We need a tray that puts a 2.5 inch disk or SSD into the 3.5 inch hot-swap bays of our rack servers. Customers want small SSDs without changing servers. A technician fits the drive at the bench, then swaps the tray from the aisle without tools, neighbours running. It should convert at the bench to carry a 3.5 inch drive. We'll make 100,000 a year. We have press, moulding, machining and paint shops, and suppliers for castings, extrusions, wire parts, plating, printing and fasteners.

The small drive follows SFF-8201, 7 to 15 mm high, with side holes only 2 to 3 mm deep. The large one follows SFF-8301; screws may enter it 3 mm. The backplane accepts the small drive if its right side, underside and connector end are within 0.5 mm of a large drive's, which sits central, 0.5 mm above the bay floor. The bay is 26.6 mm high and 107.4 wide between guides, opening to 112 from 149 mm in front of the connector end. There a fixed catch on the left, 2.5 long and 4 to 9 above the floor, reaches to 53 from centre; its rear face is 165.5 in front of the connector end. Two backplane lamps, 52.7 right of centre, 11.8 and 17.8 up, must show at the front.

Plugging or unplugging takes up to 60 N, and the tray must move the drive at least 4 mm for it. Hand force stays under 30 N, which the handle must survive, and the release under 10 N. Once released, the handle should come out by itself. Keep the shut tray within 200 mm of the connector end and 250 g empty. The drive gives off 9 W; allow the air 12 K rise. Radio noise must stay in, and the drive must be earthed before its connector mates. Moulded parts must be UL 94 V-0. Our fronts are black, with hot-swap releases in maroon. Each tray carries a part number.

## Design

**What the bay and the two drives leave**

A large drive is 101.6 mm wide, so the tray's sides stand 101.8 apart. In a 107.4 bay that leaves 2.8 mm a side for steel and the path of the light. Below the drive there is 0.5 mm. The small drive, 69.85 wide, lies against the right side, so its left side is 32 mm from the left one, and a screwdriver reaches it only through openings in the left rail.

The loads are 60 N at the connector, 30 N on the handle and 10 N on the release.

**Main choices**

| Question | Taken | Alternative and why it loses |
|---|---|---|
| Carrying both drive sizes | Ordinary 3.5 inch rails with a removable plate above the small drive | A closed steel box the size of a large drive: top and bottom in 0.91 sheet weigh 107 g each, which with rails and front passes 250 g |
| Holding the drive | Hung below the plate, screwed to the right rail and to two tabs of the plate | A plate underneath: 0.91 mm of steel does not go into 0.5 mm |
| Plugging | Lever on an upright pin at the left | Straight push: 60 N against 30 allowed. Lever folding up from the floor: about 22 mm of arm, so 60 × 10/22 = 27 N before friction |
| Release | Separate button | Snap arm moulded on the lever: it would be black like the lever |
| Lamps | Clear pipes along the right rail | Lamps in the tray: they need a circuit and another connector |

**Hanging a small drive in a large drive's place**

The deck's top is 16.6 mm above the bay floor. A 15 mm drive reaches 15.5, leaving 0.19 under the sheet. Two tabs bent down from the deck stand 0.3 mm off the drive's left side, and a third 0.25 mm in front of its nose. The drive goes straight up and takes four M3 × 2.5 screws: first two through the right rail, which enter 1.7 mm, then two through the tabs, which close the gap and enter 2.5 − 0.91 = 1.6. The screwdriver reaches the tabs through openings 7 mm wide in the left rail and the plate's left flange.

Three 6-32 screws hold the plate, two left and one right. The drive covers the right rear position, so the deck hooks into a window of the rail there. With the plate out, the same 3.2 mm screws enter a large drive by 2.4.

**Rails in 2.8 mm**

Each rail is a shallow channel of 0.76 mm stainless strip, 2.76 mm deep over its lips. Two tongues on the left rail have domes that stand 0.2 mm proud and press on the guide wall. Flush, each gives 3 × 193,000 × 0.128 × 0.2/11.8³ = 9 N. They also earth the drive as the tray slides in. The screws have thin 5.2 mm countersunk heads that sink flush into the sheet, which leaves the left channel free for the bay's catch.

**A lever for 60 N**

The pin is 45 mm left of centre. A lug 10 mm long swings behind the bay's catch and draws the tray home. A heel on the bar pushes on the catch's front and moves the tray back out by 4.6 mm. The hand acts about 70 mm from the pin, so plugging takes (60 × 10 + 34)/70 = 9 N before friction. The 34 Nmm is a torsion spring that swings the lever out.

If the tray jams, 30 N by hand puts about 206 N on the lug at 10 mm. Near shut the catch's edge bears on the lug only 8 mm from the pin, and the heel bears at about 8 mm too, so there it is 30 × 70/8 = 260 N, and up to 290 N on the pin. The pin is pressed into the bezel above and below the lever, at roughly 30 MPa mean pressure.

**The release**

The lever's tip has a tooth with its face raked at 42°, so the opening force passes about 0.6 mm from the button's pin. The button's catch overlaps it by 2.1 mm, about 1.6 after rounding. The button turns 10°, which moves the catch 2.3 mm. Its spring gives 1.6 N at rest (0.73 N/mm × 2.2) and about 3 N at the stop.

**Light, air and radio noise**

The pipes run outside the right rail's web and step inwards in the bezel to two round ends. Cooling needs 9/(1.2 × 1005 × 12) = 0.62 l/s. Four vents of 112 mm² would pass that at 1.4 m/s, and there is a further gap over the lever.

A plastic front does not stop radio noise, so a thin steel shield wraps round the bezel's rear. It has 3.8 mm square holes, a leaf spring for the bay's roof and three fingers for the deck.

**Pieces and processes**

At 100,000 a year, dies and moulds suit every sheet and plastic piece.

| Piece | Material | Process | What it asks |
|---|---|---|---|
| Adapter plate | Galvanised steel, 0.91 | Progressive die | Reliefs beside tabs; collars extruded for threads |
| Left and right rail | Stainless 304, quarter hard, 0.76 | Progressive die | Bend radius of about one thickness; forms clear of bends |
| Shield | Stainless 304, half hard, 0.3 | Progressive die | Webs of two thicknesses between holes |
| Bezel | PC-ABS V-0, black | Injection mould, front to back, with slides | 0.5° draft; hollowed from behind |
| Lever | PC-ABS V-0, black | Injection mould with a slide | 1° draft; hollow from below |
| Button | PC-ABS V-0, maroon | Injection mould | Ribs and pockets along the pull |
| Light pipes | Clear PC V-0 | Polished mould | Gate away from the end faces |
| Springs | Stainless 301 wire, 0.7 and 0.4 | Coiled | Seated ends |
| Label | PET film | Steel-rule die | Round corners |

Bought: two 3 × 12 dowel pins, four plate screws, four M3 drive screws and two M2.5 shoulder screws. The shoulders seat on the rails, so tightening does not squeeze the bezel.

**Order of assembly**

1. Screw the left rail to the plate. Hook the right rail on and drive its screw.
2. Slide the light pipes under the right rail's lances.
3. Fit the button, its spring and its pin into the bezel.
4. Put the torsion spring in the lever, offer the lever up open and press in its pin. Shutting it winds the spring.
5. Slide the shield on from behind; its foot covers both pins.
6. Slide the bezel over the rails' noses and drive its two screws.
7. Stick the label on the left rail, and pack the four drive screws and the fourth plate screw loose.

**Check against the brief**

| Target | Verdict |
|---|---|
| Small drive within 0.5 mm of a large one's place | Nominally 0.1 sideways, 0 in height and length. The left screws may draw the narrowest drive, 69.6, away from the right by 0.55, which puts it 0.45 to the other side. So rail and tabs may stand 70.2 apart at most, and the widest drive needs 70.1: the tabs must be sized after folding to hold that; tolerances to be tested |
| Drives 7 to 15 mm high | Height met, with 0.19 over a 15 mm drive. Width open: rail and tabs stand 70.15 apart, so the widest drive, 70.1, goes straight up with only 0.05 to spare. No screw enters more than 1.7. Whether the screws hold a shaken drive has to be tested. Fixed tangs in place of the left screws would miss: a 15 mm drive is 70.9 across its swing, so tangs that enter by 1.7 would go 2.7 deep on the way up, and tangs that spare a 2 mm hole would enter a narrow drive by only 2 − 1.0 − 2 × 0.25 = 0.5 |
| Takes a 3.5 inch drive | Met, with 2.4 mm screw entry; the shield's fingers then touch its nose. The right rail's rear end loses the hook and takes the fourth plate screw, which is packed with the loose drive screws |
| Bay 107.4 wide | Rails 107.3 over the lips, 107.37 round the widest large drive, 101.85; the die must size the lips after folding, and so little play must be tested in a gauge bay |
| Front 112 wide | Met, 110.2 from lug to pipe cover |
| Bay 26.6 high | Met; the leaf stands 27.06 free and gives way |
| Drive moved 4 mm | Met, 4.6 |
| Swapped from the aisle without tools, neighbours running | Met for tools: button and lever work by hand from the front. Whether the jolt disturbs a running neighbour has to be tested |
| Hand force under 30 N | About 9 N worked out; friction to be tested |
| Handle survives 30 N | To be tested, above all the hollow hub |
| Release under 10 N | Met, under 3 N from mid-face outwards. At the inner edge, 5 mm from the pin, the spring asks 2.94 × 10.5/5 = 6.2 N at the stop and leaves room for friction. Whether the catch still snaps home has to be tested |
| Handle comes out by itself | To be tested; about 7 Nmm is left when open |
| Within 200 mm | Met, 180 over the button |
| 250 g empty | Met, about 210 |
| 9 W at 12 K | To be tested with the server's fans |
| Lamps visible | To be tested; the bridges that join the pipes may pass light across |
| Radio noise | To be tested; the windows left by the fingers are 3.8 wide but about 14 long, and the gaps between screen and rails are about 20 long |
| Earth before mating | Nominally met through tongues, rails, plate and screws: the domes stand 0.2 proud against 0.1 of play, and the rear one touches some 100 mm before the tray is home; same gauge test |
| Mouldings V-0 | Not shown: V-0 holds only from the thickness that a grade is listed at, so the listings must cover 1.1 mm in bezel and lever, 0.8 in the button, beside its spring, and 1.0 in the bridges of the clear pipes; the PET label is film, not a moulding, and is unrated |
| Black front, maroon release; part number | Colours met; the number isn't on the modelled label yet. The label sits on the left rail's web, as the plate comes out for a large drive. It is 32 × 10 mm, to fit between the holes and tongues there |

The hook's 0.05 mm of play stays open: it keeps the right rear corner tight without a screw, but asks for close die work, and its window has to be worked out for the thickest sheet before release.

design.py (build123d, millimetres) builds the pieces and their assembly, and ends with product, the parts list, where each made piece names the folder of its shop programs. Its other words: bodies: what moves as one, the first standing still; joins: how the copies of a body hold; joints: a tree, each at 0 in the pose drawn; after: joints that move first; holds_by: the pair that keeps a setting, or hand, or load; flexible: thin and springy; stops: copies that meet at the end of a range; springs: their two ends; order: each copy with the way it comes from, and how far; show: about six seconds of the product at work; beside: lies by the product; part_of: the larger machine; yearly: how many are made in a year; spec: the ratings, loads, sizes and flows of such a product; tools: tool points with their payload. Part 1 of 2:

FILE: design.py
"""Hot-swap tray that carries a 2.5 inch drive in a 3.5 inch bay. The bezel's rear face is y = 0."""
from math import asin, atan2, cos, degrees, hypot, pi, radians, sin, sqrt, tan

from build123d import *


PLAY, CUT_PLAY = 0.1, 0.3

# Between the rails lies the room of a 3.5 inch drive, SFF-8301; the rails' runners keep it and the bezel off the bay's floor
HALF, DATUM = 101.6 / 2 + PLAY, 0.5
REAR = 149.5  # connector end
SIDE_HOLES, SIDE_HOLE_Z = [REAR - 28.5, REAR - 70.1, REAR - 130.1], DATUM + 6.35
UNC_D, UNC_PITCH, UNC_L, THIN_HEAD, THIN_HEAD_H = 3.5, 25.4 / 32, 3.2, 5.2, 0.7  # 6-32 tray screws with a small, thin head; short enough for a large drive too

# A 2.5 inch drive, SFF-8201, 7 to 15 high, hangs against the right rail, where its connector meets the same backplane
# It goes straight up and takes two screws through the right rail and two through tabs of the plate, which a screwdriver reaches from the left
DRIVE_W, DRIVE_L, DRIVE_PLAY, TAB_PLAY = 69.85, 100.45, 0.25, 0.3
DRIVE_HOLES, DRIVE_HOLE_Z = [REAR - 14, REAR - 90.6], DATUM + 3
SCREW_EAR_W, DRIVER_WAY = 7, 7
M3_D, M3_PITCH, M3_L, SPARE_X = 3, 0.5, 2.5, 60  # the drive's screws have the same thin head, and lie beside the tray

# Rails
SHEET, BEND_R, RELIEF, CORNER = 0.76, 0.8, 1, 0.4
K = 0.38  # a bend's neutral layer, as a share of the thickness
RAIL_H, RAIL_LIP, TAIL_R, SINK_HOLE = 20.8, 1.2, 3, 4.1
RAIL_OUT, WEB_FOOT, WEB_TOP = HALF + SHEET, SHEET + BEND_R, RAIL_H - SHEET - BEND_R
TOP_LIP_FROM, FOOT_LIP_TO, WEB_FRONT, RUNNER_H, RUNNER_END, NOSE_TOP = 6, 146, -4.5, 2.8, -10, 21
NOSE_Y, NOSE_STEP, RAIL_COLLAR = -17, (9.5, -7), 0.8  # the noses key the bezel; the right one steps back for the light pipes
TONGUE_ROOTS, TONGUE_Z, TONGUE_RISE = [110.5, 41.5], 13.5, 6.8  # spring tongues stand 0.2 proud of the lips and press on the bay's wall
TONGUE_L, TONGUE_NECK, TONGUE_HEAD, TONGUE_FLARE, FLARE_R = 13.5, 3.5, 6, (3.5, 8.5), 5
DOME_D, DOME_H = 3, 0.8

# Adapter plate
PLATE, DECK_TOP, DECK_CHAMFER, DECK_GAP, RIGHT_FLANGE_TO = 0.91, 16.6, 2, 0.5, 47.5
DECK_FRONT, PLATE_COLLAR = REAR - 147, 0.9  # the plate is as long as the large drive that it stands in for
DECK_Z, PLATE_BEND, ALLOWANCE = DECK_TOP - PLATE, PLATE + BEND_R, pi / 2 * (BEND_R + K * PLATE)
SIDE_TAB, STOP_TAB, STOP_TAB_X, WINDOW_R = (11, 14.4), (21, 10.5), 17.5, 2  # width and length
DART_D, DART_H, DART_BACK = 1.4, 0.4, 2.1  # the dart in each tab's bend is a dent beside it
HOOK_NECK, HOOK_TOE, HOOK_REACH, HOOK_PLAY = (129.5, 135.5), 2.5, 1.6, 0.05  # the deck hooks into the right rail
LABEL_SIZE, LABEL_AT, LABEL_T, LABEL_R = (10, 32), (59.4, 13.2), 0.1, 1  # on the left rail's web, which stays when the plate comes out

# Shield; its top is a leaf spring, whose crease stands proud of a large drive's top at 26.6 and presses on the bay's roof or the tray above
FOIL, FOIL_R, FOIL_RELIEF = 0.3, 0.3, 0.6
LEAF_HALF, LEAF_BACK, LEAF_REAR, LEAF_RISE, FOLD_X = RAIL_OUT - FOIL_R, 6, 1.3, 5, (-46, 44.5)
SHIELD_R, CREASE_Y, CREASE, SKIRT_L = 2, -14.5, 16, 0.6
SCREEN_TOP, SCREEN_HALF, SHOULDER, LENS_WAY = 25.2, 49.5, 1.6, (47.3, 14.2)  # the screen is cut back where the lenses pass it
SCREEN_X, SCREEN_HOLE, SCREEN_R, SCREEN_PITCH, SCREEN_GRID, SCREEN_DROP = -1.5, 3.8, 0.6, 4.4, (21, 5), 4.2
FOOT_L, FOOT_FOLD = 17, 91  # the foot lies under the bezel, keeps the pins in and meets the leaf of the tray below
FINGER_COLUMNS, FINGER_W, FINGER_DROP, FINGER_OUT = (5, 10, 15), 2.6, 0.7, 1.2
FINGER_L, FINGER_ROWS, FINGER_LEAN, FINGER_PRELOAD = 9.1, 3, 0.7, 3  # the fingers reach down and press on the deck's edge
STUD_COLUMNS, STUD_ROW, STUD_D, STUD_L = (1, 18), 3, 3.6, 1.5  # studs of the bezel in two of the screen's holes

# Bezel
DRAFT, SMALL_DRAFT, WALL, WEB_T, INSIDE_R = 0.5, 1, 1.8, 1.2, 0.5
SLOPE, SMALL_SLOPE = tan(radians(DRAFT)), tan(radians(SMALL_DRAFT))
BEZEL_HALF, BEZEL_H, FRONT, BOW_R, FRONT_WALL = 53.5, 25.4, -27.5, 380, 2.4
LEFT_R, RIGHT_R, EDGE_R = 5.5, 2.5, 0.6
MOUTH = FRONT - 0.5  # the front openings have their sizes here
BULGE_X, BULGE_H, BULGE_Y = 55.2, 25, -18  # covers the light pipes
VENTS, VENT_L, VENT_Z, VENT_R = [-38.5 + 21.5 * k for k in range(4)], 19.5, (17, 23), 2.5
GAP_X, GAP_TOP, GAP_BACK = (-47.5, 38), VENT_Z[0] - WEB_T, -19.5  # air gap over the lever
RECESS_DEPTH, RECESS_L = 1.2, 12  # the grille falls back at its left end
POCKET_Z = (DATUM + WALL, 10.8)  # room for lever and button
SCOOP_AT, SCOOP_R = (41, -31, 0), 12  # wall and floor give way to the thumb
FLOOR_CUT = [(23, MOUTH), (23, -27), (28.5, -26, 3), (33.5, -20.7, 2), (36.5, -20.7), (36.5, MOUTH)]
WEBS = [sum(VENTS[:2]) / 2, sum(VENTS[2:]) / 2]  # behind the outer bars of the grille
BACK_WALL, POST_TOP, SHELF_TOP, CEILING, BED_Z, CHEEK_IN = -2, 10, 13.6, 23.4, 24.5, RAIL_OUT + 2 * PLAY
PLENUM_X, PLENUM_Z, PLENUM_Y = (-39, 27), 4.5, -4  # the inner walls stop short of the screen
SCREW_X, SCREW_Y, SCREW_Z = BEZEL_HALF - PLAY / 2, -6, {"left": 18, "right": 6}  # the right one is sunk
SCREW_D, SCREW_PITCH, SCREW_L, SCREW_HEAD = 2.5, 0.45, 5, 5
SHOULDER_D, SHOULDER_L = 3.6, SCREW_X - RAIL_OUT  # the screws' shoulders seat on the rails and spare the plastic
RECESS_W, RECESS_H = 0.6, 1.5  # the screws' cross recess
PIN_D, PIN_L, PIN_CHAMFER, PIN_Z, PIN_SEAT, PIN_BORE = 3, 12, 0.3, 0.6, 2.98, 3.2  # ISO 2338 dowel pins in blind seats

# Lever, about its pin; lug and heel move the tray 4.6 on a catch of the bay, 2.5 long, that reaches into the left rail's channel
PIVOT, SWING = (-45, -14.5), 80
LEVER_Z, LEVER_X, LEVER_BACK, HEEL_R, TIP_R, HUB_R = (2.6, 10.1), (-2, 72), 0.7, 1, 2, 6
LUG_L, LUG_Y, LUG_Z = 10, (-1.5, 3.5), (3.2, 9.6)
PANELS, PANEL_Z, PANEL_DEPTH = [(3, 27.5), (34, 58.5)], (4, 9), 0.8
TOOTH_L, TOOTH_Y, TOOTH_RAKE, POINT_R = 2.4, -3.6, 42, 0.3  # its raked face pulls the catch in line with the button's pin
LEVER_WALL, LEVER_RIBS = 2, [24, 40, 56]
SLEEVE_R, COIL_ROOM_R, COIL_ROOM_H, LEG_SLOT, LEG_SLOT_H = 2.7, 4.2, 5.5, (45, 176), 1.4
COIL_R, COIL_WIRE, COIL_PITCH, COIL_TURNS, COIL_Z, COIL_PRELOAD = 3.4, 0.7, 0.8, 5, 3.2, 100
LEG_X = {"bezel": 16, "lever": 13}  # where the spring's legs bear
STOP_FROM, STOP_W = 7, 3  # the block that stops the open lever

# Button, about its pin; the thumb piece stands in the gap over the lever, and the catch lies under it
BUTTON_AT, BUTTON_SWING, BUTTON_HUB, CATCH_Z = (19.5, -9.5), 10, 3.2, 4
BUTTON_Z, BUTTON_SIDE, THUMB = (10.5, 15.5), 14.5, [(5, -18), (10.5, -18.6), (15.5, -21.1)]
GROOVES, GROOVE_R, GROOVE_H = [0.45, 0.75], 0.5, 4  # they rib the thumb face
THUMB_BACK, BUTTON_BACK, BUTTON_CORES = -6.5, BACK_WALL - BUTTON_AT[1], [(4.8, 0), (11.3, -3.2), (12, -10.7)]
LEDGE_X = BUTTON_AT[0] + THUMB[0][0] + GAP_BACK * SLOPE  # the thumb piece rests on the edge of the ledge that holds its pin
CATCH_OVERLAP, CATCH_GAP, CATCH_RAMP, THROAT = 2.1, 0.3, (2, -3), 0.7
SPRING_X, SPRING_Z, SPRING_SEAT, SPRING_ROOM, PEG_D = 10.5, 6.3, 0, 5.1, 3.2
SPRING_D, SPRING_WIRE, SPRING_COILS, SPRING_L, SPRING_FREE = 4.4, 0.4, 5, BUTTON_BACK - SPRING_SEAT, 9.7

# Light pipes
LENS_X, LENS_Z, LENS_D, LENS_PROUD = 49.5, [13.5, 19.5], 3.6, 0.3
PIPE_X, PIPE_T, PIPE_H, PIPE_Z, PIPE_END, JOG = 52.7, 1.3, 2.4, [11.8, 17.8], REAR - 2, (-6, -19)
BRIDGES, BRIDGE_L, PIPE_SLIDE = [10, 77.5, 144], 3, 2
KEEPER_W, KEEPER_L, KEEPER_H, KEEPER_OFF = 3, 5, PIPE_X + PLAY - HALF, 1.5  # lances of the right rail hold two bridges down
KEEPERS = [(sum(PIPE_Z) / 2, y + KEEPER_OFF) for y in BRIDGES[1:]]
KEY_Y, KEY_Z = (69.5, 74.5), (15.5, 17.8)  # a key of the pipes lies flush in the rail's window


def bow(x, back=0):
    """The y of the bowed front at x, or of a face that lies back from it."""
    return FRONT + BOW_R - sqrt((BOW_R - back) ** 2 - x * x)


def outline(corners):
    """A face from corners (x, y) or (x, y, radius)."""
    clockwise = sum(a[0] * b[1] - a[1] * b[0] for a, b in zip(corners, corners[1:] + corners[:1])) < 0
    with BuildSketch() as face:
        Polygon(*[c[:2] for c in (corners[::-1] if clockwise else corners)], align=None)
        for x, y, radius in [c for c in corners if len(c) == 3]:
            fillet(face.vertices().sort_by_distance((x, y, 0))[0], radius)
    return face.sketch


def oblong(x0, x1, y0, y1, *radius):
    return [(x0, y0, *radius), (x1, y0, *radius), (x1, y1, *radius), (x0, y1, *radius)]


def placed(corners, at, turn):
    c, s = cos(radians(turn)), sin(radians(turn))
    return [(at[0] + x * c - y * s, at[1] + x * s + y * c, *r) for x, y, *r in corners]


# Sheet metal: a flat face on z = 0, and flanges that are drawn flat beside it and then folded
def notch(at, turn, width=RELIEF, depth=RELIEF / 2, radius=CORNER):
    """A notch in an edge that heads along turn with the metal on its left; by default a bend's relief."""
    return placed([(0, 0), (0, depth, radius), (width, depth, radius), (width, 0)], at, turn)


def flange(start, end, length, radius):
    """A plain flange on the right of the edge from start to end."""
    dx, dy = end[0] - start[0], end[1] - start[1]
    corners = [(0, 0), (0, -length, radius), (hypot(dx, dy), -length, radius), (hypot(dx, dy), 0)]
    return placed(corners, start, degrees(atan2(dy, dx)))


def tab(leg, window, at, turn, slot=RELIEF):
    """A tab that points along turn and the window round it, from their right halves."""
    side = leg[0][1]
    relief = [(0, side), (-slot / 2, side, slot / 3), (-slot / 2, side - slot, slot / 3)]
    return [placed(half + [(x, -y, *r) for x, y, *r in half[::-1]], at, turn) for half in (leg, relief + window)]


def sheet(corners, thick, windows=(), sinks=(), collars=(), side=1):
    """Flat metal with windows; holes are countersunk from one side, and tapped collars (x, y, thread, height) stand on the other."""
    with BuildPart() as flat:
        with BuildSketch():
            add(outline(corners))
            for window in windows:
                add(outline(window), mode=Mode.SUBTRACT)
        extrude(amount=thick)
        for at in sinks:
            with Locations(Location((*at, thick), (0, 0, 0)) if side > 0 else Location((*at, 0), (180, 0, 0))):
                CounterSinkHole(SINK_HOLE / 2, THIN_HEAD / 2, counter_sink_angle=90)
        for x, y, thread, height in collars:
            with Locations((x, y, (thick - side * height) / 2)):
                Cylinder((thread + thick) / 2, thick + height)
                Hole(thread / 2)
    return flat.part


def folded(leg, flat, angle, thick, radius=BEND_R):
    """The flat flange of outline leg with its bend; a positive angle folds up."""
    a, b = Vector(leg[0]), Vector(leg[-1])
    hinge = Axis(a + (0, 0, thick + radius), a - b) if angle > 0 else Axis(a - (0, 0, radius), b - a)
    with BuildPart() as part:
        add(flat.rotate(hinge, abs(angle)))
        revolve(Face(Wire.make_polygon([a, b, b + (0, 0, thick), a + (0, 0, thick)])), hinge, abs(angle))
    return part.part


# Rails, lying flat: x runs up the rail and y to the rear
def nose_edge(z, way, y, radius=RELIEF):
    """A corner of a nose, which follows the bezel's drafted floor (way 1) or ceiling (way -1) at z."""
    return z + way * (PLAY - y * SLOPE), y, radius


def web(nose_y, foot):
    """The web's outline; foot is its lower edge, from the rear round the nose."""
    nose_end = TOP_LIP_FROM - RELIEF
    return [nose_edge(CEILING, -1, nose_y), nose_edge(CEILING, -1, BACK_WALL), (NOSE_TOP, 0, RELIEF),
            (NOSE_TOP, nose_end, CORNER), *notch((WEB_TOP, nose_end), 90)[1:], (WEB_TOP, REAR), (WEB_FOOT, REAR, TAIL_R), *foot]


def foot_lip(start, end):
    return flange((WEB_FOOT, start), (WEB_FOOT, end), RAIL_LIP, CORNER)


def tongue(root):
    neck, head, (start, end) = TONGUE_NECK / 2, TONGUE_HEAD / 2, TONGUE_FLARE
    leg = [(0, -neck), (start, -neck, FLARE_R), (end, -head, FLARE_R), (TONGUE_L, -head, head - PLAY)]
    window = [(start, -neck - RELIEF, FLARE_R), (end, -head - RELIEF, FLARE_R), (TONGUE_L + RELIEF + PLAY, -head - RELIEF, head + RELIEF - PLAY)]
    return tab(leg, window, (TONGUE_Z, root), -90)


def screw_ear(y):
    """The lower lip stops here, and the web runs down flat round a screw of the drive."""
    rear, front = y + SCREW_EAR_W / 2, y - SCREW_EAR_W / 2
    return [*notch((WEB_FOOT, rear + RELIEF), -90)[:3], (0, rear, RELIEF), (0, front, RELIEF), *notch((WEB_FOOT, front), -90)[1:]]


TOP_LIP = flange((WEB_TOP, TOP_LIP_FROM), (WEB_TOP, REAR), RAIL_LIP, CORNER)
COLLARS = {side: [(z, SCREW_Y, SCREW_D, RAIL_COLLAR)] for side, z in SCREW_Z.items()}
LEFT_WEB = web(NOSE_Y, [(WEB_FOOT, RUNNER_END), (RUNNER_H, RUNNER_END, CORNER), (RUNNER_H, WEB_FRONT, RELIEF),
                        nose_edge(SHELF_TOP, 1, WEB_FRONT, CORNER), nose_edge(SHELF_TOP, 1, NOSE_Y)])
LEFT_ENDS = [FOOT_LIP_TO, *[y + way * DRIVER_WAY / 2 for y in DRIVE_HOLES for way in (1, -1)], RUNNER_END]
LEFT_LIPS = [TOP_LIP, *map(foot_lip, LEFT_ENDS[::2], LEFT_ENDS[1::2])]
LEFT_WAYS = [oblong(0, DRIVE_HOLE_Z + DRIVER_WAY / 2, y - DRIVER_WAY / 2, y + DRIVER_WAY / 2, CORNER) for y in DRIVE_HOLES]  # for the screwdriver
SIDE_SINKS = [(SIDE_HOLE_Z, y) for y in SIDE_HOLES]
TONGUES = [(*tongue(root), (TONGUE_Z, root - TONGUE_L + TONGUE_HEAD / 2)) for root in TONGUE_ROOTS]

RIGHT_WEB = web(NOSE_STEP[1], [*[c for y in DRIVE_HOLES for c in screw_ear(y)], (WEB_FOOT, PLAY), nose_edge(POCKET_Z[0], 1, PLAY, CORNER),
                               nose_edge(POCKET_Z[0], 1, NOSE_Y), (NOSE_STEP[0], NOSE_Y, RELIEF), (*NOSE_STEP, RELIEF)])
LIP_ENDS = [FOOT_LIP_TO, *[y + way * (SCREW_EAR_W / 2 + RELIEF) for y in DRIVE_HOLES for way in (1, -1)], PLAY]
RIGHT_LIPS = [TOP_LIP, *map(foot_lip, LIP_ENDS[::2], LIP_ENDS[1::2])]
RIGHT_SINKS = SIDE_SINKS + [(DRIVE_HOLE_Z, y) for y in DRIVE_HOLES]
RIGHT_WINDOWS = [oblong(DECK_Z - HOOK_PLAY, DECK_TOP + HOOK_PLAY, HOOK_NECK[0] - CUT_PLAY, HOOK_NECK[1] + HOOK_TOE + CUT_PLAY, CORNER),
                 oblong(KEY_Z[0] - 2 * PLAY, KEY_Z[1] + 2 * PLAY, KEY_Y[0] - PIPE_SLIDE - CUT_PLAY, KEY_Y[1] + CUT_PLAY, CORNER)]


def domed(leg, at):
    with BuildPart() as part:
        add(sheet(leg, SHEET))
        for z, mode in ((SHEET, Mode.ADD), (0, Mode.SUBTRACT)):
            with Locations((*at, z + DOME_H / 2)):
                Cone(DOME_D / 2 + DOME_H, DOME_D / 2, DOME_H, mode=mode)
        fillet(part.edges().group_by(Axis.Z)[-1], SHEET)
    return part.part


def make_left_rail():
    with BuildPart() as rail:
        add(sheet(LEFT_WEB, SHEET, [window for _, window, _ in TONGUES] + LEFT_WAYS, SIDE_SINKS, COLLARS["left"]))
        add([folded(lip, sheet(lip, SHEET), 90, SHEET) for lip in LEFT_LIPS])
        add([folded(leg, domed(leg, at), TONGUE_RISE, SHEET) for leg, _, at in TONGUES])
    return rail.part


def make_right_rail():
    with BuildPart() as rail:
        add(sheet(RIGHT_WEB, SHEET, RIGHT_WINDOWS, RIGHT_SINKS, COLLARS["right"], side=-1))
        add([folded(lip, sheet(lip, SHEET), -90, SHEET) for lip in RIGHT_LIPS])
        with Locations(*[(*at, SHEET / 2) for at in KEEPERS]):
            Box(KEEPER_W, KEEPER_L, SHEET, mode=Mode.SUBTRACT)
        root, mitre = KEEPER_L / 2, SHEET / 2 * tan(pi / 8)
        knee, end = root - KEEPER_H, (sqrt(2) - 1) * KEEPER_H - root
        with BuildSketch(*[Plane(at, x_dir=(0, 1, 0), z_dir=(1, 0, 0)) for at in KEEPERS]):
            add(outline([(root + mitre, SHEET), (root - mitre, SHEET), (knee - mitre, SHEET - KEEPER_H), (end, SHEET - KEEPER_H),
                         (end, -KEEPER_H), (knee + mitre, -KEEPER_H), (root + mitre, 0)]))
        extrude(amount=KEEPER_W / 2, both=True)
    return rail.part


# Adapter plate, with the deck's underside on z = 0
def drop(z):
    """How far along a flange of the plate the height z lies."""
    return DECK_Z - BEND_R - z


def drive_tab(size, at, turn):
    half, length = size[0] / 2, size[1]
    return tab([(0, -half), (length, -half, WINDOW_R - RELIEF)], [(length + ALLOWANCE + RELIEF, -half - RELIEF, WINDOW_R)], at, turn)


DECK_HALF, DECK_EDGE, DECK_END = HALF - PLATE_BEND, HALF - DECK_GAP, REAR - DECK_CHAMFER
HOOK_X, HOOK_Y = (RAIL_OUT + HOOK_PLAY, RAIL_OUT + HOOK_REACH), HOOK_NECK[0] - HOOK_TOE
DECK_HOOK = [(DECK_EDGE, HOOK_NECK[0]), (HOOK_X[0], HOOK_NECK[0]), (HOOK_X[0], HOOK_Y), (HOOK_X[1], HOOK_Y), (HOOK_X[1], HOOK_NECK[1]), (HALF, HOOK_NECK[1])]
KEY_NOTCH = notch((DECK_EDGE, KEY_Y[0] - PIPE_SLIDE - RELIEF), 90, KEY_Y[1] - KEY_Y[0] + 2 * (PIPE_SLIDE + RELIEF), RELIEF)
DECK = [(-DECK_HALF, DECK_FRONT), (DECK_HALF, DECK_FRONT), *notch((DECK_HALF, RIGHT_FLANGE_TO), 90)[:3], (DECK_EDGE, RIGHT_FLANGE_TO + RELIEF, CORNER),
        *KEY_NOTCH, *[(*c, CORNER) for c in DECK_HOOK], (HALF, DECK_END, CORNER), (HALF - DECK_CHAMFER, REAR, CORNER),
        (DECK_CHAMFER - DECK_HALF, REAR, CORNER), (-DECK_HALF, DECK_END)]
RIGHT_FLANGE = flange((DECK_HALF, DECK_FRONT), (DECK_HALF, RIGHT_FLANGE_TO), drop(DATUM), WINDOW_R)

LEFT_FLANGE = flange((-DECK_HALF, DECK_END), (-DECK_HALF, DECK_FRONT), drop(DATUM), WINDOW_R)
PLATE_SCREWS = {-1: SIDE_HOLES[::2], 1: SIDE_HOLES[2:]}  # on the right the drive leaves room for the front one only
FLANGE_WAYS = [oblong(-DECK_HALF - drop(0), -DECK_HALF - drop(DRIVE_HOLE_Z + DRIVER_WAY / 2), y - DRIVER_WAY / 2, y + DRIVER_WAY / 2, CORNER)
               for y in DRIVE_HOLES]  # for the screwdriver
FLANGES = [(leg, windows, [(way * (DECK_HALF + drop(SIDE_HOLE_Z)), y, UNC_D, PLATE_COLLAR) for y in PLATE_SCREWS[way]])
           for way, leg, windows in ((-1, LEFT_FLANGE, FLANGE_WAYS), (1, RIGHT_FLANGE, []))]
# Two tabs take the screws for the drive's left side, the third stops its nose
TAB_ROOTS = [((DECK_HALF - DRIVE_W - TAB_PLAY, y), 0) for y in DRIVE_HOLES] + [((STOP_TAB_X, REAR - DRIVE_L - DRIVE_PLAY - PLATE_BEND), 90)]
TABS = [(*drive_tab(SIDE_TAB, at, turn), [(at[0] + drop(DRIVE_HOLE_Z), at[1])]) for at, turn in TAB_ROOTS[:2]]
TABS += [(*drive_tab(STOP_TAB, *TAB_ROOTS[2]), [])]
DARTS = [placed([(-DART_BACK, 0)], at, turn)[0] for at, turn in TAB_ROOTS]

def make_adapter_plate():
    with BuildPart() as plate:
        add(sheet(DECK, PLATE, [window for _, window, _ in TABS]))
        for z, mode in ((0, Mode.ADD), (PLATE, Mode.SUBTRACT)):
            with Locations(*[(*at, z - DART_H / 2) for at in DARTS]):
                Cone(DART_D / 2, DART_D / 2 + DART_H, DART_H, mode=mode)
        add([folded(leg, sheet(leg, PLATE, windows, collars=collars), -90, PLATE) for leg, windows, collars in FLANGES])
        add([folded(leg, sheet(leg, PLATE, sinks=sinks, side=-1), -90, PLATE) for leg, _, sinks in TABS])
    return plate.part


def make_label():
    with BuildPart() as label:
        with BuildSketch():
            RectangleRounded(*LABEL_SIZE, LABEL_R)
        extrude(amount=LABEL_T)
    return label.part


# Shield, with the screen's front face on z = 0; y runs down the screen from the leaf's fold
def leaf_front():
    """The bowed edge that slopes down from the crease to the bezel."""
    radius = BOW_R - LEAF_BACK
    turn = asin((LEAF_HALF - 2 * SHIELD_R) / radius)
    apex = FRONT + BOW_R - radius / cos(turn)
    end = apex + LEAF_HALF * tan(turn)
    return [(-LEAF_HALF, CREASE_Y), (-LEAF_HALF, end, SHIELD_R), (0, apex, radius), (LEAF_HALF, end, SHIELD_R), (LEAF_HALF, CREASE_Y)]


def leaf_side(x, way):
    """From the fold's end round a rear corner, which stays flat, to the crease."""
    beside, root = x + way * FOIL_RELIEF, -FOIL_RELIEF / 2
    return [(x, 0), (x, root, CORNER / 2), (beside, root, CORNER / 2), (beside, LEAF_REAR, CORNER), (way * LEAF_HALF, LEAF_REAR, CORNER), (way * LEAF_HALF, CREASE_Y)]


def screen_spot(column, row):
    return SCREEN_X + (column - SCREEN_GRID[0] // 2) * SCREEN_PITCH, SCREEN_DROP + row * SCREEN_PITCH


def finger(column):
    """A finger's root, the window that it is cut from, and its leg."""
    half, at = FINGER_W / 2, (screen_spot(column, 0)[0], FINGER_DROP)
    end = screen_spot(column, FINGER_ROWS - 1)[1] + SCREEN_HOLE / 2 - FINGER_DROP
    root, window = tab([(0, -half), (FINGER_OUT, -half)], [(end, -half - FOIL_RELIEF, SCREEN_R)], at, 90, FOIL_RELIEF)
    return root, window, flange(root[1], root[2], FINGER_L, SCREEN_R)


SCREEN_L = SCREEN_TOP - FOIL - FOIL_R
SCREEN = [(FOLD_X[0], 0), (FOLD_X[1], 0), (FOLD_X[1], SHOULDER, CORNER), (LENS_WAY[0], SHOULDER, CORNER), (*LENS_WAY, CORNER), (SCREEN_HALF, LENS_WAY[1], CORNER),
          (SCREEN_HALF, SCREEN_L), (-SCREEN_HALF, SCREEN_L), (-SCREEN_HALF, SHOULDER, CORNER), (FOLD_X[0], SHOULDER, CORNER)]
SCREEN_HOLES = [(column, row) for column in range(SCREEN_GRID[0]) for row in range(SCREEN_GRID[1]) if column not in FINGER_COLUMNS or row >= FINGER_ROWS]
LEAF = leaf_side(FOLD_X[0], -1) + leaf_side(FOLD_X[1], 1)[::-1]
SKIRTS = [flange(*[(way * LEAF_HALF, y) for y in (CREASE_Y + FOIL_RELIEF, 0)][::way], SKIRT_L, CORNER) for way in (-1, 1)]
LEAF_FLANGES = [(leaf_front(), -CREASE), *[(skirt, -90) for skirt in SKIRTS]]
FOOT = flange((SCREEN_HALF, SCREEN_L), (-SCREEN_HALF, SCREEN_L), FOOT_L, SHIELD_R)
FINGERS = [finger(column) for column in FINGER_COLUMNS]
# Each flange of the screen with its angle, and the flanges that it carries in turn
SHIELD_FLANGES = [(LEAF, LEAF_RISE - 90, LEAF_FLANGES), (FOOT, -FOOT_FOLD, []), *[(root, 90, [(leg, FINGER_LEAN - 90)]) for root, _, leg in FINGERS]]


def foil_flange(leg, angle, carried=()):
    with BuildPart() as flat:
        add([sheet(leg, FOIL), *[foil_flange(*each) for each in carried]])
    return folded(leg, flat.part, angle, FOIL, FOIL_R)


def make_shield():
    with BuildPart() as shield:
        add(sheet(SCREEN, FOIL, [window for _, window, _ in FINGERS]))
        with BuildSketch(), Locations(*[screen_spot(*hole) for hole in SCREEN_HOLES]):
            RectangleRounded(SCREEN_HOLE, SCREEN_HOLE, SCREEN_R)
        extrude(amount=FOIL, mode=Mode.SUBTRACT)
        add([foil_flange(*each) for each in SHIELD_FLANGES])
    return shield.part


# Bezel
LEVER_STOP = PIVOT[1] + 2 * PLAY


def drafted(corners, start, end):
    """A prism along y that narrows from its corners (x, z) at y = start."""
    way = 1 if end < start else -1
    with BuildPart() as prism:
        with BuildSketch():
            add(outline([(way * x, z, *r) for x, z, *r in corners]))
        extrude(amount=abs(end - start), taper=DRAFT)
    return Plane((0, start, 0), x_dir=(way, 0, 0), z_dir=(0, -way, 0)) * prism.part


def bezel_body():
    half = BEZEL_HALF + FRONT * SLOPE
    left, right = (-half, bow(half)), (half, bow(half))
    with BuildPart() as body:
        with BuildSketch() as plan:
            with BuildLine():
                Polyline(left, (-BEZEL_HALF, 0), (BEZEL_HALF, 0), right)
                ThreePointArc(left, (0, FRONT), right)
            make_face()
            fillet(plan.vertices().sort_by_distance(left)[0], LEFT_R)
            fillet(plan.vertices().sort_by_distance(right)[0], RIGHT_R)
        extrude(amount=BEZEL_H)
        add(drafted(oblong(-BULGE_X, BULGE_X, DATUM, BEZEL_H), 0, MOUTH), mode=Mode.INTERSECT)
        fillet([e for e in body.edges() if e.center().Y < -EDGE_R and e.bounding_box().size.Z < EDGE_R], EDGE_R)
        add(drafted(oblong(HALF, BULGE_X, DATUM, BULGE_H, EDGE_R), 0, BULGE_Y))
    return body.part


def bezel_rooms():
    """What is hollowed from behind."""
    floor, left, right = POCKET_Z[0], WEBS[0] + WEB_T / 2, WEBS[1] - WEB_T / 2
    well, slot, side = GAP_X[1] + WEB_T, HALF - 3 * PLAY, CHEEK_IN + PLAY
    inner_face = [(x, bow(x, FRONT_WALL)) for x in (WEBS[0], sum(WEBS) / 2, WEBS[1], GAP_X[1] + WALL, side)]  # flat behind each vent
    left_room = [(-CHEEK_IN, SHELF_TOP), (left - WEB_T, SHELF_TOP, INSIDE_R), (left - WEB_T, CEILING, INSIDE_R), (-CHEEK_IN, CEILING)]
    right_room = [(CHEEK_IN, floor), (CHEEK_IN, CEILING), (right + WEB_T, CEILING, INSIDE_R), (right + WEB_T, SHELF_TOP, INSIDE_R),
                  (LEDGE_X, SHELF_TOP), (LEDGE_X, POST_TOP), (well, POST_TOP), (well, floor, INSIDE_R)]
    with BuildPart() as rooms:
        # Three rooms behind the grille, which follow the front wall and the scoop; the outer two are sockets for the rails' noses
        add([drafted(room, 0, MOUTH) for room in (left_room, oblong(left, right, LEVER_Z[1] - WALL, CEILING, INSIDE_R), right_room)])
        extrude(outline([(-side, 0), (-side, bow(side, FRONT_WALL), LEFT_R - WALL), *inner_face, (side, 0)]), BEZEL_H, mode=Mode.INTERSECT)
        with Locations(SCOOP_AT):
            Sphere(SCOOP_R + WALL, rotation=(0, 0, -90), mode=Mode.SUBTRACT)
        # The grille's lower bar runs back as a shelf, which takes the thumb's push
        add(drafted(oblong(-BEZEL_HALF, GAP_X[1] + WALL, GAP_TOP, VENT_Z[0]), MOUTH, GAP_BACK), mode=Mode.SUBTRACT)
        # The air's way down and across to the drive, and the channel of the light pipes
        add(drafted(oblong(left, right, LEVER_Z[0], SHELF_TOP, INSIDE_R), 0, LEVER_STOP))
        add(drafted(oblong(*PLENUM_X, PLENUM_Z, CEILING), 0, PLENUM_Y))
        add(drafted(oblong(slot, BULGE_X - WEB_T, PIPE_Z[0] - PIPE_H, BULGE_H - WALL, INSIDE_R), 0, BULGE_Y + WEB_T))
        # Slots for the left rail's web and runner
        add(drafted(oblong(-CHEEK_IN, -slot, LEVER_Z[1], SHELF_TOP + WALL), 0, WEB_FRONT - PLAY))
        add(drafted(oblong(-BULGE_X, -slot, -WALL, POCKET_Z[1] - CUT_PLAY), 0, RUNNER_END - PLAY))
    return rooms.part


def bezel_bed():
    """The recess in the top, into which the shield's leaf gives way."""
    half = LEAF_HALF + FOIL + FOIL_R + CUT_PLAY
    with BuildPart() as bed:
        add(drafted(oblong(-half, half, BED_Z, 2 * BEZEL_H), 0, MOUTH))
        with BuildSketch(), Locations((0, FRONT + BOW_R)):
            Circle(BOW_R - LEAF_BACK + 2 * CUT_PLAY)
        extrude(amount=2 * BEZEL_H, mode=Mode.INTERSECT)
    return bed.part


def screw_place(side):
    way = -1 if side == "left" else 1
    return Location((way * SCREW_X, SCREW_Y, SCREW_Z[side]), (0, way * 90, 0))


def bezel_screw_hole(side):
    """A countersunk hole through the cheek."""
    head, hole, depth = SCREW_HEAD / 2, SHOULDER_D / 2 + PLAY, SCREW_X - HALF
    with BuildPart() as bore:
        with BuildSketch(Plane.XZ):
            Polygon((0, -depth), (hole, -depth), (hole, hole - head), (head + PLAY, PLAY), (head + PLAY, BEZEL_H), (0, BEZEL_H), align=None)
        revolve(axis=Axis.Z)
    return screw_place(side) * bore.part


def bezel_openings():
    """What is open from the front."""
    with BuildPart() as openings:
        # Pocket for lever and button; the right web stops the lever when it is shut
        for x0, x1, back in ((-BULGE_X, GAP_X[1], LEVER_STOP), (-BULGE_X, WEBS[0] - WEB_T / 2, BACK_WALL), (WEBS[1] + WEB_T / 2, GAP_X[1], BACK_WALL)):
            add(drafted(oblong(x0, x1, *POCKET_Z), MOUTH, back))
        # Air gap, vents and the grille's recess
        add(drafted(oblong(*GAP_X, LEVER_Z[0], GAP_TOP, 2 * INSIDE_R), MOUTH, GAP_BACK))
        with Locations(*[(x, 0) for x in VENTS]):
            add(drafted(oblong(-VENT_L / 2, VENT_L / 2, *VENT_Z, VENT_R), MOUTH, GAP_BACK))
        with BuildSketch(Plane.XY.offset(GAP_TOP - WALL)):
            x0, x1 = GAP_X[0] + PLAY, GAP_X[0] + RECESS_L
            Polygon((x0, bow(x0, RECESS_DEPTH)), (x0, MOUTH), (x1, MOUTH), (x1, bow(x1, -PLAY)), align=None)
        extrude(amount=BEZEL_H - GAP_TOP)
        # Thumb scoop and lens holes
        with Locations(SCOOP_AT):
            Sphere(SCOOP_R, rotation=(0, 0, -90))
        extrude(outline(FLOOR_CUT), LEVER_Z[0])
        with BuildSketch(Plane.XZ.offset(-JOG[1])), Locations(*[(LENS_X, z) for z in LENS_Z]):
            Circle(LENS_D / 2 + PLAY)
        extrude(amount=JOG[1] - MOUTH)
        # A block is left, which the lug meets when the lever is open
        with BuildSketch():
            outer, inner = placed([(-LUG_L, LUG_Y[1]), (-STOP_FROM, LUG_Y[1])], PIVOT, -SWING)
            Polygon(outer, inner, (inner[0] + STOP_W, inner[1]), (inner[0] + STOP_W + PLAY, BACK_WALL), (outer[0] - PLAY, BACK_WALL), align=None)
        extrude(amount=SHELF_TOP, mode=Mode.SUBTRACT)
        # A peg is left, which carries the button's spring and stops the pressed button
        with BuildSketch(Plane.XZ.offset(-BACK_WALL)), Locations((BUTTON_AT[0] + SPRING_X, SPRING_Z)):
            Circle(PEG_D / 2)
        pressed = (SPRING_SEAT + (SPRING_X + PEG_D / 2) * sin(radians(BUTTON_SWING))) / cos(radians(BUTTON_SWING))
        extrude(amount=BUTTON_BACK - pressed, taper=SMALL_DRAFT, mode=Mode.SUBTRACT)
    return openings.part


def bezel_studs():
    holes = [screen_spot(column, STUD_ROW) for column in STUD_COLUMNS]
    with BuildPart() as studs:
        with BuildSketch(Plane.XZ), Locations(*[(x, SCREEN_TOP - y) for x, y in holes]):
            Circle(STUD_D / 2)
        extrude(amount=-STUD_L, taper=SMALL_DRAFT)
    return studs.part


def make_bezel():
    with BuildPart() as bezel:
        add([bezel_body(), bezel_studs()])
        add([bezel_rooms(), bezel_bed()], mode=Mode.SUBTRACT)
        add(bezel_openings(), mode=Mode.SUBTRACT)
        with BuildSketch(), Locations(PIVOT, BUTTON_AT):
            Circle(PIN_SEAT / 2)
        extrude(amount=PIN_Z + PIN_L, mode=Mode.SUBTRACT)
        add([bezel_screw_hole(side) for side in SCREW_Z], mode=Mode.SUBTRACT)
    return bezel.part


# Lever and its spring, about the pin
def lever_front(x, deeper=0):
    return x, bow(x + PIVOT[0], LEVER_BACK + deeper) - PIVOT[1]


def lever_arc(x0, x1, deeper=0):
    return [lever_front(x, deeper) for x in (x0, (x0 + x1) / 2, x1)]


def lever_panels():
    """The two shallow panels in the lever's face."""
    with BuildPart() as panels:
        with BuildSketch(Plane.XY.offset(PANEL_Z[0])):
            for x0, x1 in PANELS:
                with BuildLine():
                    arc = ThreePointArc(*lever_arc(x0, x1, PANEL_DEPTH))
                    Polyline(arc @ 0, (x0, MOUTH - PIVOT[1]), (x1, MOUTH - PIVOT[1]), arc @ 1)
                make_face()
        extrude(amount=PANEL_Z[1] - PANEL_Z[0])
    return panels.part


def make_lever():
    (foot, top), (nose, tip) = LEVER_Z, LEVER_X
    height = top - foot
    with BuildPart() as lever:
        # Bar: its left corner is the heel that ejects the tray; the button catches its tooth, whose back is a ramp
        with BuildSketch(Plane.XY.offset(top)) as bar:
            with BuildLine():
                arc = ThreePointArc(*lever_arc(nose, tip))
                Polyline(arc @ 1, (tip, TOOTH_Y - TOOTH_L * tan(radians(TOOTH_RAKE))), (tip + TOOTH_L, TOOTH_Y), (tip, 0), (nose, 0), arc @ 0)
            make_face()
            for corner, radius in ((arc @ 0, HEEL_R), (arc @ 1, TIP_R), ((tip + TOOTH_L, TOOTH_Y, 0), POINT_R)):
                fillet(bar.vertices().sort_by_distance(corner)[0], radius)
        extrude(amount=-height, taper=SMALL_DRAFT)
        with Locations((0, 0, foot + height / 2)):
            Cone(HUB_R - height * SMALL_SLOPE, HUB_R, height)
        add(lever_panels(), mode=Mode.SUBTRACT)
        # The lug is solid; its front face draws the tray home and locks it
        with BuildSketch(Plane.XY.offset(LUG_Z[1])):
            add(outline(oblong(-LUG_L, nose, *LUG_Y, INSIDE_R)))
        extrude(amount=LUG_Z[0] - LUG_Z[1], taper=SMALL_DRAFT)
        # Hollow from below, with room for the spring
        with BuildSketch(Plane.XY.offset(foot)):
            with BuildLine():
                arc = ThreePointArc(*lever_arc(FRONT_WALL, tip - LEVER_WALL, FRONT_WALL))
                Polyline(arc @ 1, (tip - LEVER_WALL, -LEVER_WALL), (0, -LEVER_WALL), (0, PLAY - COIL_ROOM_R), arc @ 0)
            make_face()
            with Locations(*[(x, 0) for x in LEVER_RIBS]):
                Rectangle(WEB_T, -FRONT, mode=Mode.SUBTRACT)
            Circle(COIL_R, mode=Mode.SUBTRACT)
        extrude(amount=height - LEVER_WALL, taper=SMALL_DRAFT, mode=Mode.SUBTRACT)
        with BuildSketch(Plane.XY.offset(foot)):
            Circle(COIL_ROOM_R)
        extrude(amount=COIL_ROOM_H, taper=SMALL_DRAFT, mode=Mode.SUBTRACT)
        # The spring's fixed leg sweeps through a sector, whose end keeps it wound until the lever is fitted
        with Locations(Location((0, 0, foot), LEG_SLOT[0])):
            Cylinder(HUB_R + CUT_PLAY, LEG_SLOT_H, LEG_SLOT[1] - LEG_SLOT[0], align=None, mode=Mode.SUBTRACT)
        # Sleeve round the pin, which carries the coil
        with Locations((0, 0, foot + height / 2)):
            Cone(SLEEVE_R, SLEEVE_R + height * SMALL_SLOPE, height)
            Hole(PIN_BORE / 2)
    return lever.part


def spring_leg(tip, way):
    """Heading from the coil (degrees) and length of a leg that ends at tip."""
    reach = hypot(*tip)
    return degrees(atan2(tip[1], tip[0]) + way * asin(COIL_R / reach)), sqrt(reach ** 2 - COIL_R ** 2)


BEZEL_TIP = (LEG_X["bezel"], BACK_WALL - PIVOT[1] - COIL_WIRE / 3)
LEVER_TIP = lever_front(LEG_X["lever"], FRONT_WALL + COIL_WIRE / 2 + PLAY / 2)
BEZEL_LEG, LEVER_LEG = spring_leg(BEZEL_TIP, -1), spring_leg(LEVER_TIP, 1)
COIL_WRAP = 360 * COIL_TURNS + 180 + LEVER_LEG[0] - BEZEL_LEG[0]
COIL_H = COIL_PITCH * COIL_WRAP / 360


def make_lever_spring():
    with BuildPart() as spring:
        with BuildLine():
            coil = Helix(COIL_PITCH, COIL_H, COIL_R, (0, 0, COIL_Z), mode=Mode.PRIVATE).rotate(Axis.Z, BEZEL_LEG[0] + 90)
            leg = Line((*BEZEL_TIP, COIL_Z), coil @ 0)
            add(coil)
            Line(coil @ 1, (*LEVER_TIP, COIL_Z + COIL_H))
        with BuildSketch(Plane(leg @ 0, z_dir=leg % 0)):
            Circle(COIL_WIRE / 2)
        sweep()
    return spring.part

# Button and its spring, about the pin
def make_button():
    foot, top = BUTTON_Z
    point = (PIVOT[0] + LEVER_X[1] + TOOTH_L - BUTTON_AT[0], PIVOT[1] + TOOTH_Y - BUTTON_AT[1])
    throat, nose = placed([(THROAT, -CATCH_GAP), (-CATCH_OVERLAP, -CATCH_GAP)], point, TOOTH_RAKE)
    ramp, neck = (nose[0] + CATCH_RAMP[0], nose[1] + CATCH_RAMP[1]), PIVOT[1] - BUTTON_AT[1] + THROAT
    with BuildPart() as button:
        # Thumb piece, hollowed from above where the grille covers it
        with BuildSketch(Plane.XY.offset(foot)):
            with BuildLine():
                face = ThreePointArc(*THUMB)
                Polyline(THUMB[2], Vector(THUMB[2]) + (GROOVE_R, GROOVE_R), (BUTTON_SIDE, THUMB[1][1]), (BUTTON_SIDE, THUMB_BACK), (THUMB[0][0], THUMB_BACK), THUMB[0])
            make_face()
        extrude(amount=top - foot, taper=SMALL_DRAFT)
        with BuildSketch(Plane.XY.offset(top)), Locations(*[face @ along for along in GROOVES]):
            Circle(GROOVE_R)
        extrude(amount=-GROOVE_H, taper=SMALL_DRAFT, mode=Mode.SUBTRACT)
        with BuildSketch(Plane.XY.offset(top)):
            add(outline(oblong(THUMB[0][0] + WALL, BUTTON_SIDE - WALL, THUMB[0][1] + FRONT_WALL, THUMB_BACK - WALL, 2 * INSIDE_R)))
        extrude(amount=foot + WALL - top, taper=SMALL_DRAFT, mode=Mode.SUBTRACT)
        # Arm and catch; ramps run right up to the points of catch and tooth, so the lever either latches or springs open
        with BuildSketch(Plane.XY.offset(foot)):
            add(outline([(*nose, POINT_R), ramp, (BUTTON_SIDE, ramp[1]), (BUTTON_SIDE, BUTTON_HUB), (-BUTTON_HUB, BUTTON_HUB, SLEEVE_R),
                         (-BUTTON_HUB, -BUTTON_HUB, SLEEVE_R), (nose[0], neck), (*throat, POINT_R)]))
        extrude(amount=CATCH_Z - foot, taper=SMALL_DRAFT)
        # Foot round the pin, hollows and the spring's seat, whose outer wall leans away by the button's swing to clear the coil
        with BuildSketch(Plane.XY.offset(CATCH_Z)):
            Circle(SLEEVE_R)
        extrude(amount=LEVER_Z[0] - CATCH_Z)
        with BuildSketch(Plane.XY.offset(CATCH_Z)):
            inner, outer, lean = SPRING_X - SPRING_ROOM / 2, SPRING_X + SPRING_ROOM / 2, SPRING_L * tan(radians(BUTTON_SWING))
            add(outline([(inner, SPRING_SEAT), (outer, SPRING_SEAT), (outer + lean, BUTTON_BACK), (inner, BUTTON_BACK)]))
            with Locations(*BUTTON_CORES):
                Circle(WEB_T)
        extrude(amount=SPRING_Z + SPRING_ROOM / 2 - CATCH_Z, taper=SMALL_DRAFT, mode=Mode.SUBTRACT)
        Hole(PIN_BORE / 2)
    return button.part


def make_button_spring():
    with BuildPart() as spring:
        with BuildSketch():
            Circle(SPRING_D / 2)
            Circle(SPRING_D / 2 - SPRING_WIRE, mode=Mode.SUBTRACT)
        extrude(amount=SPRING_L)
    return spring.part


def make_light_pipes():
    """Both pipes in one moulding; they lead the backplane's two lamps to the bezel."""
    with BuildPart() as pipes:
        for z, lens_z in zip(PIPE_Z, LENS_Z):
            for y, at in zip(JOG, ((PIPE_X, z), (LENS_X, lens_z))):
                with BuildSketch(Plane.XZ.offset(-y)), Locations(at):
                    Rectangle(PIPE_T, PIPE_H)
            loft(ruled=True)
            with Locations((PIPE_X, (JOG[0] + PIPE_END) / 2, z)):
                Box(PIPE_T, PIPE_END - JOG[0], PIPE_H)
            with BuildSketch(Plane.XZ.offset(-JOG[1])), Locations((LENS_X, lens_z)):
                Circle(LENS_D / 2)
            extrude(amount=JOG[1] - bow(LENS_X, -LENS_PROUD))
        fillet(pipes.edges().group_by(Axis.Y)[0], EDGE_R)
        # Three bridges stand on the rail, and a fourth, behind the bezel's front wall, keeps them under its lances
        with BuildSketch(Plane.XY.offset(PIPE_Z[0])):
            add([outline(oblong(RAIL_OUT, PIPE_X, y - BRIDGE_L / 2, y + BRIDGE_L / 2)) for y in BRIDGES])
        extrude(amount=PIPE_Z[1] - PIPE_Z[0])
        with Locations((LENS_X, bow(LENS_X + PIPE_T / 2, FRONT_WALL) + PLAY, sum(LENS_Z) / 2)):
            Box(PIPE_T, PIPE_T, LENS_Z[1] - LENS_Z[0], align=(Align.CENTER, Align.MIN, Align.CENTER))
        with BuildSketch(Plane.XY.offset(KEY_Z[0])):
            add(outline(oblong(HALF, PIPE_X, *KEY_Y)))
        extrude(amount=KEY_Z[1] - KEY_Z[0])
    return pipes.part


def make_screw(d, length, head, head_h, shoulder=None):
    """Countersunk, with a cross recess; the head's top is z = 0."""
    with BuildPart() as screw:
        with Locations((0, 0, -head_h / 2)):
            Cone(head / 2 - head_h, head / 2, head_h)
        Cylinder(d / 2, length, align=(Align.CENTER, Align.CENTER, Align.MAX))
        if shoulder:
            Cylinder(shoulder[0] / 2, shoulder[1], align=(Align.CENTER, Align.CENTER, Align.MAX))
        for plane in (Plane.XZ, Plane.YZ):
            with BuildSketch(plane):
                Polygon((-head / 3, 0), (head / 3, 0), (RECESS_W, -RECESS_H), (-RECESS_W, -RECESS_H), align=None)
            extrude(amount=RECESS_W / 2, both=True, mode=Mode.SUBTRACT)
    return screw.part


def make_pin():
    with BuildPart() as pin:
        Cylinder(PIN_D / 2, PIN_L, align=(Align.CENTER, Align.CENTER, Align.MIN))
        chamfer(pin.edges().filter_by(GeomType.CIRCLE), PIN_CHAMFER)
    return pin.part


if __name__ == "__main__":
    plate_screw = make_screw(UNC_D, UNC_L, THIN_HEAD, THIN_HEAD_H)
    drive_screw = make_screw(M3_D, M3_L, THIN_HEAD, THIN_HEAD_H)
    bezel_screw = make_screw(SCREW_D, SCREW_L, SCREW_HEAD, (SCREW_HEAD - SHOULDER_D) / 2, (SHOULDER_D, SHOULDER_L))
    pin = make_pin()
    plate_spots = [((way * RAIL_OUT, y, SIDE_HOLE_Z), (0, way * 90, 0)) for way in PLATE_SCREWS for y in PLATE_SCREWS[way]]
    plate_spots.append(((SPARE_X, SIDE_HOLES[0], 0), (180, 0, 0)))  # a large drive needs a fourth, which lies beside the tray
    assembly = Compound(children=[
        Location((0, 0, DECK_Z)) * make_adapter_plate(),  # Adapter plate-1
        Location((-HALF, 0, 0), (0, -90, 0)) * make_left_rail(),  # Left rail-1
        Location((RAIL_OUT, 0, 0), (0, -90, 0)) * make_right_rail(),  # Right rail-1
        *[Location(at, turn) * plate_screw for at, turn in plate_spots],  # Plate screw
        Location() * make_light_pipes(),  # Light pipes-1
        Location() * make_bezel(),  # Bezel-1
        Location((0, 0, SCREEN_TOP), (-90, 0, 0)) * make_shield(),  # Shield-1
        *[screw_place(side) * bezel_screw for side in SCREW_Z],  # Bezel screw
        Location(PIVOT) * make_lever(),  # Lever-1
        Location(PIVOT) * make_lever_spring(),  # Lever spring-1
        Location(BUTTON_AT) * make_button(),  # Button-1
        Location((BUTTON_AT[0] + SPRING_X, BACK_WALL, SPRING_Z), (90, 0, 0)) * make_button_spring(),  # Button spring-1
        *[Location((*at, PIN_Z)) * pin for at in (PIVOT, BUTTON_AT)],  # Pin
        Location((-RAIL_OUT, *LABEL_AT), (0, -90, 0)) * make_label(),  # Label-1
        *[Location((SPARE_X, y + way * THIN_HEAD, 0), (180, 0, 0)) * drive_screw for y in DRIVE_HOLES for way in (1, -1)],  # Drive screw
    ])

product = {
    "name": "Hot-swap tray for a 2.5 inch drive in a 3.5 inch bay",
    "yearly": 100000,
    "part_of": "server",
    "pieces": {
        "Adapter plate": {"folder": "adapter_plate", "material": "galvanised steel DX51D", "finish": "zinc steel"},
        # The rails are quarter-hard strip and the shield half-hard, so that they spring; the grade is given without its temper
        "Left rail": {"folder": "left_rail", "material": "stainless steel 304", "finish": "stainless steel"},
        "Right rail": {"folder": "right_rail", "material": "stainless steel 304", "finish": "stainless steel"},
        "Shield": {"folder": "shield", "material": "stainless steel 304", "finish": "stainless steel"},
        "Bezel": {"folder": "bezel", "material": "PC-ABS V0", "finish": "#1c1c1e plastic"},
        "Lever": {"folder": "lever", "material": "PC-ABS V0", "finish": "#1c1c1e plastic"},
        "Button": {"folder": "button", "material": "PC-ABS V0", "finish": "#6e363c plastic"},
        "Light pipes": {"folder": "light_pipes", "material": "PC V0", "finish": "clear"},
        "Lever spring": {"folder": "lever_spring", "material": "stainless spring steel 301", "finish": "stainless steel", "flexible": True},
        "Button spring": {"folder": "button_spring", "material": "stainless spring steel 301", "finish": "stainless steel"},
        "Label": {"folder": "label", "material": "PET", "finish": "white plastic"},
        "Pin": {"bought": f"ISO2338 {PIN_D}x{PIN_L}"},
        "Plate screw": {"bought": "6-32 UNC x 1/8 tray screw, thin countersunk head, cross recess, locking patch", "material": "steel", "finish": "zinc steel", "grams": 0.3,
                        "threads": [{"male": True, "d": UNC_D, "pitch": UNC_PITCH, "from": [0, 0, -THIN_HEAD_H], "to": [0, 0, -UNC_L]}]},
        "Drive screw": {"bought": f"M{M3_D} x {M3_L} tray screw, thin countersunk head, cross recess", "material": "steel", "finish": "zinc steel", "grams": 0.2,
                        "threads": [{"male": True, "d": M3_D, "pitch": M3_PITCH, "from": [0, 0, -THIN_HEAD_H], "to": [0, 0, -M3_L]}]},
        "Bezel screw": {"bought": f"M{SCREW_D} x {SCREW_L} countersunk shoulder screw, shoulder {SHOULDER_D} x {SHOULDER_L:.1f}, cross recess, locking patch",
                        "material": "steel", "finish": "zinc steel", "grams": 0.3,
                        "threads": [{"male": True, "d": SCREW_D, "pitch": SCREW_PITCH, "from": [0, 0, -SHOULDER_L], "to": [0, 0, -SCREW_L]}]},
    },
    "bodies": {"frame": ["Adapter plate-1"], "lever": ["Lever-1"], "button": ["Button-1"]},
    "joins": [["Pin-1", "Bezel-1", "press"], ["Pin-2", "Bezel-1", "press"], ["Label-1", "Left rail-1", "glue"]],
    "beside": ["Drive screw-1", "Drive screw-2", "Drive screw-3", "Drive screw-4", "Plate screw-4"],
    "joints": [
        {"name": "button", "type": "hinge", "on": "frame", "moves": "button", "at": [*BUTTON_AT, SPRING_Z], "axis": [0, 0, 1], "range": [0, BUTTON_SWING]},
        # Only opening needs the button pressed: as the lever shuts, its tooth pushes the button aside
        {"name": "lever", "type": "hinge", "on": "frame", "moves": "lever", "at": [*PIVOT, SPRING_Z], "axis": [0, 0, -1], "range": [0, SWING],
         "after": {"button": BUTTON_SWING}, "holds_by": ["Button-1", "Lever-1"]},
    ],
    "stops": [{"joint": "button", "at": at, "between": ["Button-1", "Bezel-1"]} for at in (0, BUTTON_SWING)]
    + [{"joint": "lever", "at": at, "between": ["Lever-1", "Bezel-1"]} for at in (0, SWING)],
    "springs": [
        {"copy": "Lever spring-1", "from": ["frame", [*placed([BEZEL_TIP], PIVOT, 0)[0], COIL_Z]],
         "to": ["lever", [*placed([LEVER_TIP], PIVOT, 0)[0], COIL_Z + COIL_H]]},
        {"copy": "Button spring-1", "from": ["frame", [BUTTON_AT[0] + SPRING_X, BACK_WALL, SPRING_Z]],
         "to": ["button", [BUTTON_AT[0] + SPRING_X, BACK_WALL - SPRING_L, SPRING_Z]]},
    ],
